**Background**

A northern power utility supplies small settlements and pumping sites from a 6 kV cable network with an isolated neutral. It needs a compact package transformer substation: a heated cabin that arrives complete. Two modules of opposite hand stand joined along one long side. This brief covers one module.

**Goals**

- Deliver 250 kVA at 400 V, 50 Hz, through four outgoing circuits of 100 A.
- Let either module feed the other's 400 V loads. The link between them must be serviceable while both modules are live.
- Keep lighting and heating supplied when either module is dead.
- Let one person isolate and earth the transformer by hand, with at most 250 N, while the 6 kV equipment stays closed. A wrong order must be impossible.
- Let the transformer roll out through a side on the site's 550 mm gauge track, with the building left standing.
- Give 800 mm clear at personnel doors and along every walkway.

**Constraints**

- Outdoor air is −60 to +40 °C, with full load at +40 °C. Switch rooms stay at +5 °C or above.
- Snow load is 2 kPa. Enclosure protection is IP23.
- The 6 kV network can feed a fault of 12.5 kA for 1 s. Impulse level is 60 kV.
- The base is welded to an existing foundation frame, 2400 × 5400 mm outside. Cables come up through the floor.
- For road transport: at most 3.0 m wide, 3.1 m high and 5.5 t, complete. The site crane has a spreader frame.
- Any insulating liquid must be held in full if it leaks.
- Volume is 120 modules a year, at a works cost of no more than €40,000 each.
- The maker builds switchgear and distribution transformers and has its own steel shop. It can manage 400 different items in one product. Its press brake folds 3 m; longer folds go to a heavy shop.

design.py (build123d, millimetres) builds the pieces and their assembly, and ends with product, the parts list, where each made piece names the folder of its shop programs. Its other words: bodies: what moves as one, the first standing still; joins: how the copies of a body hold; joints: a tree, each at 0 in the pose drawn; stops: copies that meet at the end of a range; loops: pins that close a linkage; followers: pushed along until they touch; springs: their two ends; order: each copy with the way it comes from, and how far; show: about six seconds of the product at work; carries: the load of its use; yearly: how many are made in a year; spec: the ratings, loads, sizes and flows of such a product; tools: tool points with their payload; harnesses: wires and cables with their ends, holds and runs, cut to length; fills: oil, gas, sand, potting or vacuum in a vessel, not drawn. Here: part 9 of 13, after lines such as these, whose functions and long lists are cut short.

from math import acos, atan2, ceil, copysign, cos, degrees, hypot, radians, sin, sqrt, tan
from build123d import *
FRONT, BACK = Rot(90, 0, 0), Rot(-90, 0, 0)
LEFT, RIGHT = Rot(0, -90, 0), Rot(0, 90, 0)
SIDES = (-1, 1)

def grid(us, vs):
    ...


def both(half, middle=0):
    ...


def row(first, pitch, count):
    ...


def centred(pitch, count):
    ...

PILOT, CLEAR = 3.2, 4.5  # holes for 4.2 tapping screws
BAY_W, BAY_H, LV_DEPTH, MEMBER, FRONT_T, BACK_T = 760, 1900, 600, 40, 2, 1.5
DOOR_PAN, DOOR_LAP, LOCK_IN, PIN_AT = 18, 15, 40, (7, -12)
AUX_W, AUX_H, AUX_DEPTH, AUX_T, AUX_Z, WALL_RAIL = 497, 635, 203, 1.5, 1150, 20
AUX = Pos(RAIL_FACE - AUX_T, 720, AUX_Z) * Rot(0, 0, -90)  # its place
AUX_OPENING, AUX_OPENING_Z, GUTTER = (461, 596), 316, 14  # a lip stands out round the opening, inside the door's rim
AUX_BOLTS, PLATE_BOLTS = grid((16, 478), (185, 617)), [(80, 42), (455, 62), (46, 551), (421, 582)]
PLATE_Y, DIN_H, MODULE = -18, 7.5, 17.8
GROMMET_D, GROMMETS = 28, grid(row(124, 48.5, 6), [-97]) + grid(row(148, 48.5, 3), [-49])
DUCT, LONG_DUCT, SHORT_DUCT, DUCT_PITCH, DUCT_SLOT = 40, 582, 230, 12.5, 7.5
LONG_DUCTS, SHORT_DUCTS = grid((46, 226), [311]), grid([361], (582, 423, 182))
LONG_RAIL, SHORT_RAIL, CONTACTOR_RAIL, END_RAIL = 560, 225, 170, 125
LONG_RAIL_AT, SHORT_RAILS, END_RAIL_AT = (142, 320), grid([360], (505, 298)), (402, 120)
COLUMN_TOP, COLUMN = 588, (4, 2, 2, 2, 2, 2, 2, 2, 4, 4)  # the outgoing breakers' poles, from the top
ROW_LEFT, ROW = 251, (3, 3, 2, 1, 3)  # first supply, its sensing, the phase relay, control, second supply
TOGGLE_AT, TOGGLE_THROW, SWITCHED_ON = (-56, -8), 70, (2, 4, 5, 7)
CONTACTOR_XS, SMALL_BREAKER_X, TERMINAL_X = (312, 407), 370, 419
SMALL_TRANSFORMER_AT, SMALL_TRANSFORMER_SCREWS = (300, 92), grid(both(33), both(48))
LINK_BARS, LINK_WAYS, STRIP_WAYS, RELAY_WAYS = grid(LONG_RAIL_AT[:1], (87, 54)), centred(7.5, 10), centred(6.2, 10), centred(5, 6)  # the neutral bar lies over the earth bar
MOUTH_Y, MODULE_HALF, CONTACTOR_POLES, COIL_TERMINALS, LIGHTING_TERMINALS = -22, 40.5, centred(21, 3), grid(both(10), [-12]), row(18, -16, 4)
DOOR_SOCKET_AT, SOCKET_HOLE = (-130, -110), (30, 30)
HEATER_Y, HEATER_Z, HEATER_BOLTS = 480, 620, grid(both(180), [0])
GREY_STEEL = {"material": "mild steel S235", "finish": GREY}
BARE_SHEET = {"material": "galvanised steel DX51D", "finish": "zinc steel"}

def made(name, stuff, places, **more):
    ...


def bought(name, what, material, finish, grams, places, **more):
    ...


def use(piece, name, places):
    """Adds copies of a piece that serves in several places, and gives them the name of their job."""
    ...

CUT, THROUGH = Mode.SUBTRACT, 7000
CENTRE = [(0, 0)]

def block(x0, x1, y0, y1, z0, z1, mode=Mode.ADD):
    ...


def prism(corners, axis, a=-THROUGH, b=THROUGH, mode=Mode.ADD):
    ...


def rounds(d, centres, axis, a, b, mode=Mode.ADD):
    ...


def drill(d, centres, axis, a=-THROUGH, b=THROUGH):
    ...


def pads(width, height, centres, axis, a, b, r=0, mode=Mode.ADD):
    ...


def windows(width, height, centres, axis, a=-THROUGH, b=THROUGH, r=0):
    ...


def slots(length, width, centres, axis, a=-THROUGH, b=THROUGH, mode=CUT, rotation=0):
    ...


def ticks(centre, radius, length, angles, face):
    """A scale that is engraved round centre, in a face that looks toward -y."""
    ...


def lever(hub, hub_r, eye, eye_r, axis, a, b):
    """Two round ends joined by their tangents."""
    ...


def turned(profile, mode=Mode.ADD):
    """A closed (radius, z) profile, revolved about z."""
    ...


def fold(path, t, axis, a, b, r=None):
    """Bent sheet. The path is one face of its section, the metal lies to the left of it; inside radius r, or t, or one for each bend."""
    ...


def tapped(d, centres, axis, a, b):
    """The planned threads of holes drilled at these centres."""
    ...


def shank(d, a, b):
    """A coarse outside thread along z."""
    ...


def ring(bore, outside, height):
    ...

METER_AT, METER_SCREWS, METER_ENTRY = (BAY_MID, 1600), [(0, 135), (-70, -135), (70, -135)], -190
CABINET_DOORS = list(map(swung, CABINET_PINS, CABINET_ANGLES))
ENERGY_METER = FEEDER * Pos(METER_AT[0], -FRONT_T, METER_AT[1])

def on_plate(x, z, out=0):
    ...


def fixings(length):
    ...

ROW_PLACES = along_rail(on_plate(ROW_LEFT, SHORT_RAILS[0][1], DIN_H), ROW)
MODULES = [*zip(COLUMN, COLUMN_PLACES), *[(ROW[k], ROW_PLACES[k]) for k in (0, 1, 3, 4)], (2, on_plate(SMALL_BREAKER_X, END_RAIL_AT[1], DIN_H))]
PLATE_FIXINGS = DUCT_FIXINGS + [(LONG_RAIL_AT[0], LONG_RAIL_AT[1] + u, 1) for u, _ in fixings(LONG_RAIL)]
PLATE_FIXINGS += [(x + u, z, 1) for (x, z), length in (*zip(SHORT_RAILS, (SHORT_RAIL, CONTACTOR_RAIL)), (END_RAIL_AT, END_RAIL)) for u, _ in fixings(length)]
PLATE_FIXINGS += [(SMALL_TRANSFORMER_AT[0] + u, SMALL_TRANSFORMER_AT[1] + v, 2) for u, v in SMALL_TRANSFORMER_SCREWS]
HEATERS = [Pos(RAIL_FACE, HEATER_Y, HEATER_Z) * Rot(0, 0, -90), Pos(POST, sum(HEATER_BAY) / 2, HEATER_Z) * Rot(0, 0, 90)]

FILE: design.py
@made("Cabinet front", GREY_STEEL, [AUX])
def make_cabinet_front():
    """Top, front and bottom are one sheet, which is welded round the shell."""
    face, back, relief = -AUX_DEPTH, FRONT_T - AUX_DEPTH, 4 * FRONT_T
    (left, right), (low, high) = both(AUX_OPENING[0] / 2, AUX_W / 2), both(AUX_OPENING[1] / 2, AUX_OPENING_Z)
    with BuildPart() as p:
        fold([(AUX_T, AUX_H + FRONT_T), (face, AUX_H + FRONT_T), (face, -FRONT_T), (AUX_T, -FRONT_T)], FRONT_T, "x", -5, AUX_W + 5)
        block(left - relief / 2, right + relief / 2, face, back, low - relief / 2, high + relief / 2, CUT)
        for u, side in zip((left, right), SIDES):
            fold([(u + side * relief, back), (u, back), (u, face - GUTTER)][::side], FRONT_T, "z", low + GUTTER, high - GUTTER)
        for v, side in zip((low, high), SIDES):
            fold([(face - GUTTER, v), (back, v), (back, v + side * relief)][::side], FRONT_T, "x", left, right)
        drill(GROMMET_D, GROMMETS, "z", -FRONT_T, 0)
    return p.part


use("M6x12 washer bolt", "Cabinet bolt", [AUX * Pos(x, 0, z) * FRONT for x, z in AUX_BOLTS] + [heater * Pos(u, -2, v) * FRONT for heater in HEATERS for u, v in HEATER_BOLTS])


@bought("Grommet", "open grommet for a 28 hole in 2 sheet", "rubber", "#b9b7ac rubber", 4, [])
def make_grommet():
    r = GROMMET_D / 2
    with BuildPart() as p:
        turned([(r - 2, -4), (r, -4), (r + 0.8, -FRONT_T), (r, -FRONT_T), (r, 0), (r + 3, 0), (r + 2, 2.5), (r - 2, 2.5)])
    return p.part


use("Grommet", "Cabinet grommet", [AUX * Pos(x, y, 0) for x, y in GROMMETS])
use("Grommet", "Meter grommet", [ENERGY_METER * Pos(0, 0, METER_ENTRY) * FRONT])


STUD_FLANGE = (14, 1.5)  # its bare face takes the lead's ring
EARTH_STUDS = [AUX * Pos(AUX_W - STUD_FLANGE[1], -146, 31) * LEFT]
EARTH_STUDS += [door * Pos(-60, 1.5 - DOOR_PAN + STUD_FLANGE[1], z) * BACK for door, z in zip(CABINET_DOORS[:4:-1], (-275, 40))]


@bought("Earth stud", "coppered earthing weld stud M6x16 with flange 14", "steel", "copper", 5, EARTH_STUDS, threads=shank(6, 1, 16))
def make_earth_stud():
    with BuildPart() as p:
        rounds(STUD_FLANGE[0], CENTRE, "z", -STUD_FLANGE[1], 0)
        rounds(6, CENTRE, "z", 0, 16)
    return p.part


use("M6 washer nut", "Earth nut", EARTH_STUDS)


DOOR_SOCKET = CABINET_DOORS[6] * Pos(DOOR_SOCKET_AT[0], -DOOR_PAN, DOOR_SOCKET_AT[1])


@bought("Door socket", "snap-in panel socket 36 V 10 A for a hand lamp", "PA6", "black plastic", 25, [DOOR_SOCKET])
def make_door_socket():
    half = SOCKET_HOLE[0] / 2
    with BuildPart() as p:
        pads(40, 40, CENTRE, "y", -3, 0, r=4)
        pads(2 * half - 0.4, 2 * half - 0.4, CENTRE, "y", 0, 24)
        prism([(-half - 0.5, 1.5), (half + 0.5, 1.5), (half - 0.2, 4), (0.2 - half, 4)], "z", -5, 5)
        windows(2, 7, [(-6, 0)], "y", -3, 15)
        windows(7, 2, [(6, 0)], "y", -3, 15)
    return p.part


@made("Plate spacer", GREY_STEEL, [AUX * Pos(x, 0, z) * FRONT for x, z in PLATE_BOLTS], threads=tapped(6, CENTRE, "z", -PLATE_Y - AUX_T, 0))
def make_plate_spacer():
    return ring(6, 14, -PLATE_Y - AUX_T)


@made("Mounting plate", BARE_SHEET, [on_plate(0, 0)])
def make_mounting_plate():
    with BuildPart() as p:
        block(26, 474, 0, AUX_T, 30, 602)
        windows(24, 24, [AUX_BOLTS[2]], "y", r=4)
        drill(6.6, PLATE_BOLTS, "y")
        drill(PILOT, [(x, z) for x, z, _ in PLATE_FIXINGS], "y")
    return p.part


use("M6x12 washer bolt", "Plate bolt", [on_plate(x, z) * FRONT for x, z in PLATE_BOLTS])
use("Tapping screw", "Plate screw", [on_plate(x, z, under) * FRONT for x, z, under in PLATE_FIXINGS])


def duct_slots(length):
    return centred(DUCT_PITCH, int(length // DUCT_PITCH))


def duct(length, knock_outs=(), gaps=()):
    """knock_outs clear the bolts of the plate; gaps: (side, from, to) where the fingers are broken out."""
    with BuildPart() as p:
        block(*both(length / 2), 2 - DUCT, 0, *both(DUCT / 2))
        block(*both(length / 2), -DUCT, -2, *both(DUCT / 2 - 1.5), CUT)
        pads(2, 2, grid([3 - DUCT], both(DUCT / 2 - 2)), "x", *both(length / 2))  # the lid catches behind these beads
        windows(DUCT_SLOT, DUCT, grid(duct_slots(length), [-6 - DUCT / 2]), "z")
        for side, start, end in gaps:
            block(start, end, -DUCT, -2, 0, side * DUCT, CUT)
        drill(CLEAR, fixings(length), "y")
        drill(18, grid(knock_outs, [0]), "y")
    return p.part


def duct_lid(length):
    edge = DUCT / 2
    hook = [(0, edge), (2, edge), (2, edge - 3), (4, edge - 3), (4, edge - 2.4), (6, edge - 3.4), (6, edge - 4.2), (2, edge - 4.2)]
    with BuildPart() as p:
        prism([(y - DUCT, z) for y, z in hook] + [(y - DUCT, -z) for y, z in hook[::-1]], "x", *both(length / 2))
    return p.part


def din_rail(length):
    count = 2 * (length // 50)
    with BuildPart() as p:
        fold([(-DIN_H, 17.5), (-DIN_H, 12.5), (-1, 12.5), (-1, -12.5), (-DIN_H, -12.5), (-DIN_H, -17.5)], 1, "x", *both(length / 2), r=0.8)  # DIN rail 35 x 7.5
        slots(15, 5.3, grid(centred(25, count), [0]), "y")
    return p.part


DUCT_GREY, DUCT_FOOT = "#6b6c76 plastic", (duct_slots(LONG_DUCT)[-8], LONG_DUCT / 2)
UPRIGHT_DUCTS, LEVEL_DUCTS = [on_plate(*at) * RIGHT for at in LONG_DUCTS], [on_plate(*at) for at in SHORT_DUCTS]


@bought("Long duct", "slotted wiring duct 40 x 40 x 582", "PVC", DUCT_GREY, 130, UPRIGHT_DUCTS[:1])
def make_long_duct():
    return duct(LONG_DUCT, [LONG_DUCTS[0][1] - PLATE_BOLTS[2][1]], [(1, *DUCT_FOOT)])


@bought("Middle duct", "slotted wiring duct 40 x 40 x 582, opened for three branches", "PVC", DUCT_GREY, 120, UPRIGHT_DUCTS[1:])
def make_middle_duct():
    return duct(LONG_DUCT, gaps=[(-1, *DUCT_FOOT), *[(1, *both(DUCT / 2, LONG_DUCTS[1][1] - z)) for _, z in SHORT_DUCTS]])


@bought("Long duct lid", "wiring duct lid 40 x 582", "PVC", DUCT_GREY, 70, UPRIGHT_DUCTS)
def make_long_duct_lid():
    return duct_lid(LONG_DUCT)


@bought("Short duct", "slotted wiring duct 40 x 40 x 230", "PVC", DUCT_GREY, 48, LEVEL_DUCTS)
def make_short_duct():
    return duct(SHORT_DUCT, [PLATE_BOLTS[3][0] - SHORT_DUCTS[0][0]], [(-1, *duct_slots(SHORT_DUCT)[8::8])])


@bought("Short duct lid", "wiring duct lid 40 x 230", "PVC", DUCT_GREY, 28, LEVEL_DUCTS)
def make_short_duct_lid():
    return duct_lid(SHORT_DUCT)


@bought("Long DIN rail", "DIN rail 35 x 7.5 x 560", "steel", "zinc steel", 160, [on_plate(*LONG_RAIL_AT) * RIGHT])
def make_long_din_rail():
    return din_rail(LONG_RAIL)


@bought("Short DIN rail", "DIN rail 35 x 7.5 x 225", "steel", "zinc steel", 72, [on_plate(*SHORT_RAILS[0])])
def make_short_din_rail():
    return din_rail(SHORT_RAIL)


@bought("Contactor DIN rail", "DIN rail 35 x 7.5 x 170", "steel", "zinc steel", 54, [on_plate(*SHORT_RAILS[1])])
def make_contactor_din_rail():
    return din_rail(CONTACTOR_RAIL)


@bought("End DIN rail", "DIN rail 35 x 7.5 x 125", "steel", "zinc steel", 40, [on_plate(*END_RAIL_AT)])
def make_end_din_rail():
    return din_rail(END_RAIL)


def din_foot(along="x"):
    """DIN foot: a recess of 35.3 with its floor on y = 0, and two catches that reach 1 in behind the rail's lips."""
    catch = [(0, 17.65), (1.2, 17.65), (1.2, 16.5), (2, 16.5), (5, 18)]
    prism([(y, v) if along == "x" else (v, y) for y, v in catch + [(y, -v) for y, v in catch[::-1]]], along, mode=CUT)


def cross_recesses(width, centres, face):
    for size in ((width, width / 5), (width / 5, width)):
        windows(*size, centres, "y", face, face + 1.5)


def terminal_screws(d, centres, face):
    """Cross-recessed screw heads, each sunk in a well of diameter d."""
    drill(d, centres, "y", face, face + 5)
    rounds(0.75 * d, centres, "y", face + 2, face + 5)
    cross_recesses(0.6 * d, centres, face + 2)


def modular_case(modules, poles, mouth):
    half = modules * MODULE / 2 - 0.1
    with BuildPart() as p:
        block(-half, half, -44, 5, *both(MODULE_HALF))
        block(-half, half, -62, -44, -22.5, 22.5)
        din_foot()
        terminal_screws(mouth, grid(poles, both(32)), -44)
        for side in SIDES:
            windows(mouth, 10, grid(poles, [MOUTH_Y]), "z", side * 30, side * MODULE_HALF)
    return p.part


def breaker_case(modules):
    poles = centred(MODULE, modules)
    with BuildPart() as p:
        add(modular_case(modules, poles, 8))
        for x in poles:
            rounds(19, [TOGGLE_AT], "x", *both(7, x))  # cheeks beside the toggle
            drill(15.1, [TOGGLE_AT], "x", *both(5.05, x))
            windows(10.1, 17, [(x, TOGGLE_AT[1])], "y", -66, -57)
        windows(5, 2.5, grid([x - 3 for x in poles], [11]), "y", -62, -61)  # the contacts' indicators
        for x in centred(MODULE, modules - 1):
            for face, height, zs in ((-62, 45, [0]), (-44, 18, both(31.5))):
                windows(0.3, height, grid([x], zs), "y", face, face + 0.4)  # seams between the poles
    return p.part


def toggle(modules):
    with BuildPart() as p:
        for x in centred(MODULE, modules):
            rounds(15, CENTRE, "x", *both(5, x))
            lever((0, 0), 3.5, (-17, 0), 2.5, "x", *both(5, x))
        pads(6, 8, [(-19, 0)], "x", *both(modules * MODULE / 2 - 1), r=2)
    return p.part


def breaker(poles):
    return f"miniature circuit breaker {poles}P 400 V 4.5 kA", "PA6"


def modules_of(poles):
    return [place for width, place in MODULES if width == poles]


def toggles_of(poles):
    return [place * Pos(0, *TOGGLE_AT) * Rot(TOGGLE_THROW * (0.5 - (k in SWITCHED_ON)), 0, 0) for k, (width, place) in enumerate(MODULES) if width == poles]


def barb(y, mode=Mode.ADD):
    """A barbed key that stands on the face at y, or the pocket that it snaps into."""
    half = [(y, 1.2), (y - 1, 1.2), (y - 1, 1.7), (y - 2, 1.2)]
    prism(half + [(u, -v) for u, v in half[::-1]], "x", -15, 15, mode)


CASE_WHITE, TOGGLE_ORANGE = "#dcdad0 plastic", "#e5451c plastic"


@bought("One pole breaker", *breaker(1), CASE_WHITE, 95, modules_of(1))
def make_one_pole_breaker():
    return breaker_case(1)


@bought("One pole toggle", *breaker(1), TOGGLE_ORANGE, 2, toggles_of(1))
def make_one_pole_toggle():
    return toggle(1)


@bought("Two pole breaker", *breaker(2), CASE_WHITE, 190, modules_of(2))
def make_two_pole_breaker():
    return breaker_case(2)


@bought("Two pole toggle", *breaker(2), TOGGLE_ORANGE, 4, toggles_of(2))
def make_two_pole_toggle():
    return toggle(2)


@bought("Three pole breaker", *breaker(3), CASE_WHITE, 285, modules_of(3))
def make_three_pole_breaker():
    return breaker_case(3)


@bought("Three pole toggle", *breaker(3), TOGGLE_ORANGE, 6, toggles_of(3))
def make_three_pole_toggle():
    return toggle(3)


@bought("Four pole breaker", *breaker(4), CASE_WHITE, 380, modules_of(4))
def make_four_pole_breaker():
    return breaker_case(4)


@bought("Four pole toggle", *breaker(4), TOGGLE_ORANGE, 8, toggles_of(4))
def make_four_pole_toggle():
    return toggle(4)


@bought("Phase relay", "phase monitoring relay 3 x 400 V 2 W, 2 modules", "PA6", CASE_WHITE, 110, ROW_PLACES[2:3])
def make_phase_relay():
    dials = grid([-9], centred(12, 3))
    with BuildPart() as p:
        add(modular_case(ROW[2], RELAY_WAYS, 4))
        rounds(6, dials, "y", -64, -62)
        windows(0.8, 4.5, dials, "y", -64, -63)
        for dial in dials:
            ticks(dial, 4.4, 1.2, row(-45, 45, 7), -62)
        windows(5, 13, [(8, 10)], "y", -62, -60.5)
        pads(2, 1.5, grid([7], row(5, 2.5, 5)), "y", -62, -60.5)  # five slide switches
        rounds(2.2, grid(row(3, 4.5, 3), [-1]) + [(6, -7)], "y", -62.6, -62)  # lamps
    return p.part


CONTACTORS, MAIN_MOUTH, BREAK_CONTACT = [on_plate(x, SHORT_RAILS[1][1], DIN_H) for x in CONTACTOR_XS], -74, (35.5, -80)


@bought("Contactor", "contactor 3P 400 V 65 A, coil 230 V 10 W, with auxiliary contact block 2 NO + 2 NC", "PA6", "#383533 plastic", 1360, CONTACTORS)
def make_contactor():
    poles, ways = CONTACTOR_POLES, centred(11, 4)
    with BuildPart() as p:
        block(-39, 39, -55, 5, -62, 62)
        block(-38, 38, -104, -55, -32, 32)
        block(-33, 33, -96, -55, -54, 54)
        pads(78, 140, CENTRE, "y", 3, 5, r=3)  # steel base
        drill(6.5, grid(both(32), both(66)), "y")
        pads(3, 122, grid(centred(poles[1] - poles[0], 4), [0]), "y", -92, -55)  # barriers between the poles
        windows(10, 22, [(-29, 0)], "y", -104, -102)
        pads(8, 10, [(-29, 0)], "y", -107, -102)  # the armature's indicator
        block(-23, 23, -128, -104, -24, 28)  # the auxiliary block
        block(-23, 23, -137, -128, -18, 24)
        pads(1.2, 58, grid(centred(ways[1] - ways[0], 5), [2]), "y", -128, -104)
        terminal_screws(6, grid(ways, both(15, 3)), -137)
        windows(42, 8, [(0, 2)], "y", -137, -136)
        pads(4, 8, [(0, 2)], "y", -139, -136)  # test slide
        windows(6, 8, grid(ways, [-118]), "z", 20, 29)
        windows(6, 8, grid(ways, [-118]), "z", -25, -16)
        din_foot()
        terminal_screws(11, grid(poles, both(43)), -96)
        windows(6, 8, COIL_TERMINALS, "z", 54, 62)
        for side in SIDES:
            windows(13, 14, grid(poles, [MAIN_MOUTH]), "z", side * 44, side * 54)
            windows(4, 8, [BREAK_CONTACT], "z", side * 24, side * 32)
    return p.part


@bought("Terminal strip", "10 feed-through terminals 4 mm2", "PA6", "#9a9a94 plastic", 90, [on_plate(TERMINAL_X, END_RAIL_AT[1], DIN_H)])
def make_terminal_strip():
    ways = STRIP_WAYS
    with BuildPart() as p:
        prism([(5, -22), (5, 22), (-28, 22), (-40, 14), (-40, -14), (-28, -22)], "x", -31, 31)
        din_foot()
        drill(4, grid(ways, both(8)), "y", -40, -34)
        windows(62, 5, CENTRE, "y", -40, -36)  # channel for bridges
        windows(0.4, 44, grid(centred(ways[1] - ways[0], len(ways) - 1), [0]), "y", -40, -28)  # seams
        windows(4, 6, grid(ways, [-18]), "z", 12, 23)
        windows(4, 6, grid(ways, [-18]), "z", -23, -12)
    return p.part


@bought("End stop", "screw-clamped end stop for a DIN rail", "PA6", "#9a9a94 plastic", 9,
        [on_plate(LONG_RAIL_AT[0], z, DIN_H) * turn for z, turn in ((COLUMN_TOP, RIGHT), (COLUMN_TOP - sum(COLUMN) * MODULE, LEFT))]
        + [on_plate(SMALL_BREAKER_X - MODULE, END_RAIL_AT[1], DIN_H)])
def make_end_stop():
    with BuildPart() as p:
        prism([(5, -22), (5, 22), (-26, 22), (-32, 12), (-32, -12), (-26, -22)], "x", -9, 0)
        din_foot()
        drill(6, [(-4.5, 0)], "y", -32, -24)
        windows(6, 5, grid([-4.5], both(9)), "y", -32, -28)
    return p.part


SMALL_TRANSFORMER = "safety isolating transformer 230/36 V 250 VA"


def lighting_coil(mode=Mode.ADD):
    pads(86, 72, CENTRE, "y", -80, -18, 20, mode)


@bought("Lighting core", SMALL_TRANSFORMER, "steel", "blackened steel", 3100, [on_plate(*SMALL_TRANSFORMER_AT)])
def make_lighting_core():
    with BuildPart() as p:
        block(-24, 24, -98, 0, -55, 55)
        windows(0.3, 0.6, grid(centred(4, 11), [-98]), "z")  # the seams between its packs of laminations
        windows(0.3, 0.6, grid(centred(4, 11), both(55)), "y")
        pads(51, 16, grid([0], both(43)), "y", -99.5, -2)  # the stack's end clamps
        lighting_coil(CUT)
        pads(78, 110, CENTRE, "y", -2, 0, r=3)
        block(-38, -24, -98, -84, -40, 30)  # terminals
        windows(14, 1.5, [(-32, z - 8) for z in LIGHTING_TERMINALS[:-1]], "y", -98, -92)
        terminal_screws(6, grid([-31], LIGHTING_TERMINALS), -98)
        drill(5, grid([-91], LIGHTING_TERMINALS), "x", -38, -30)
        drill(CLEAR, SMALL_TRANSFORMER_SCREWS, "y")
    return p.part
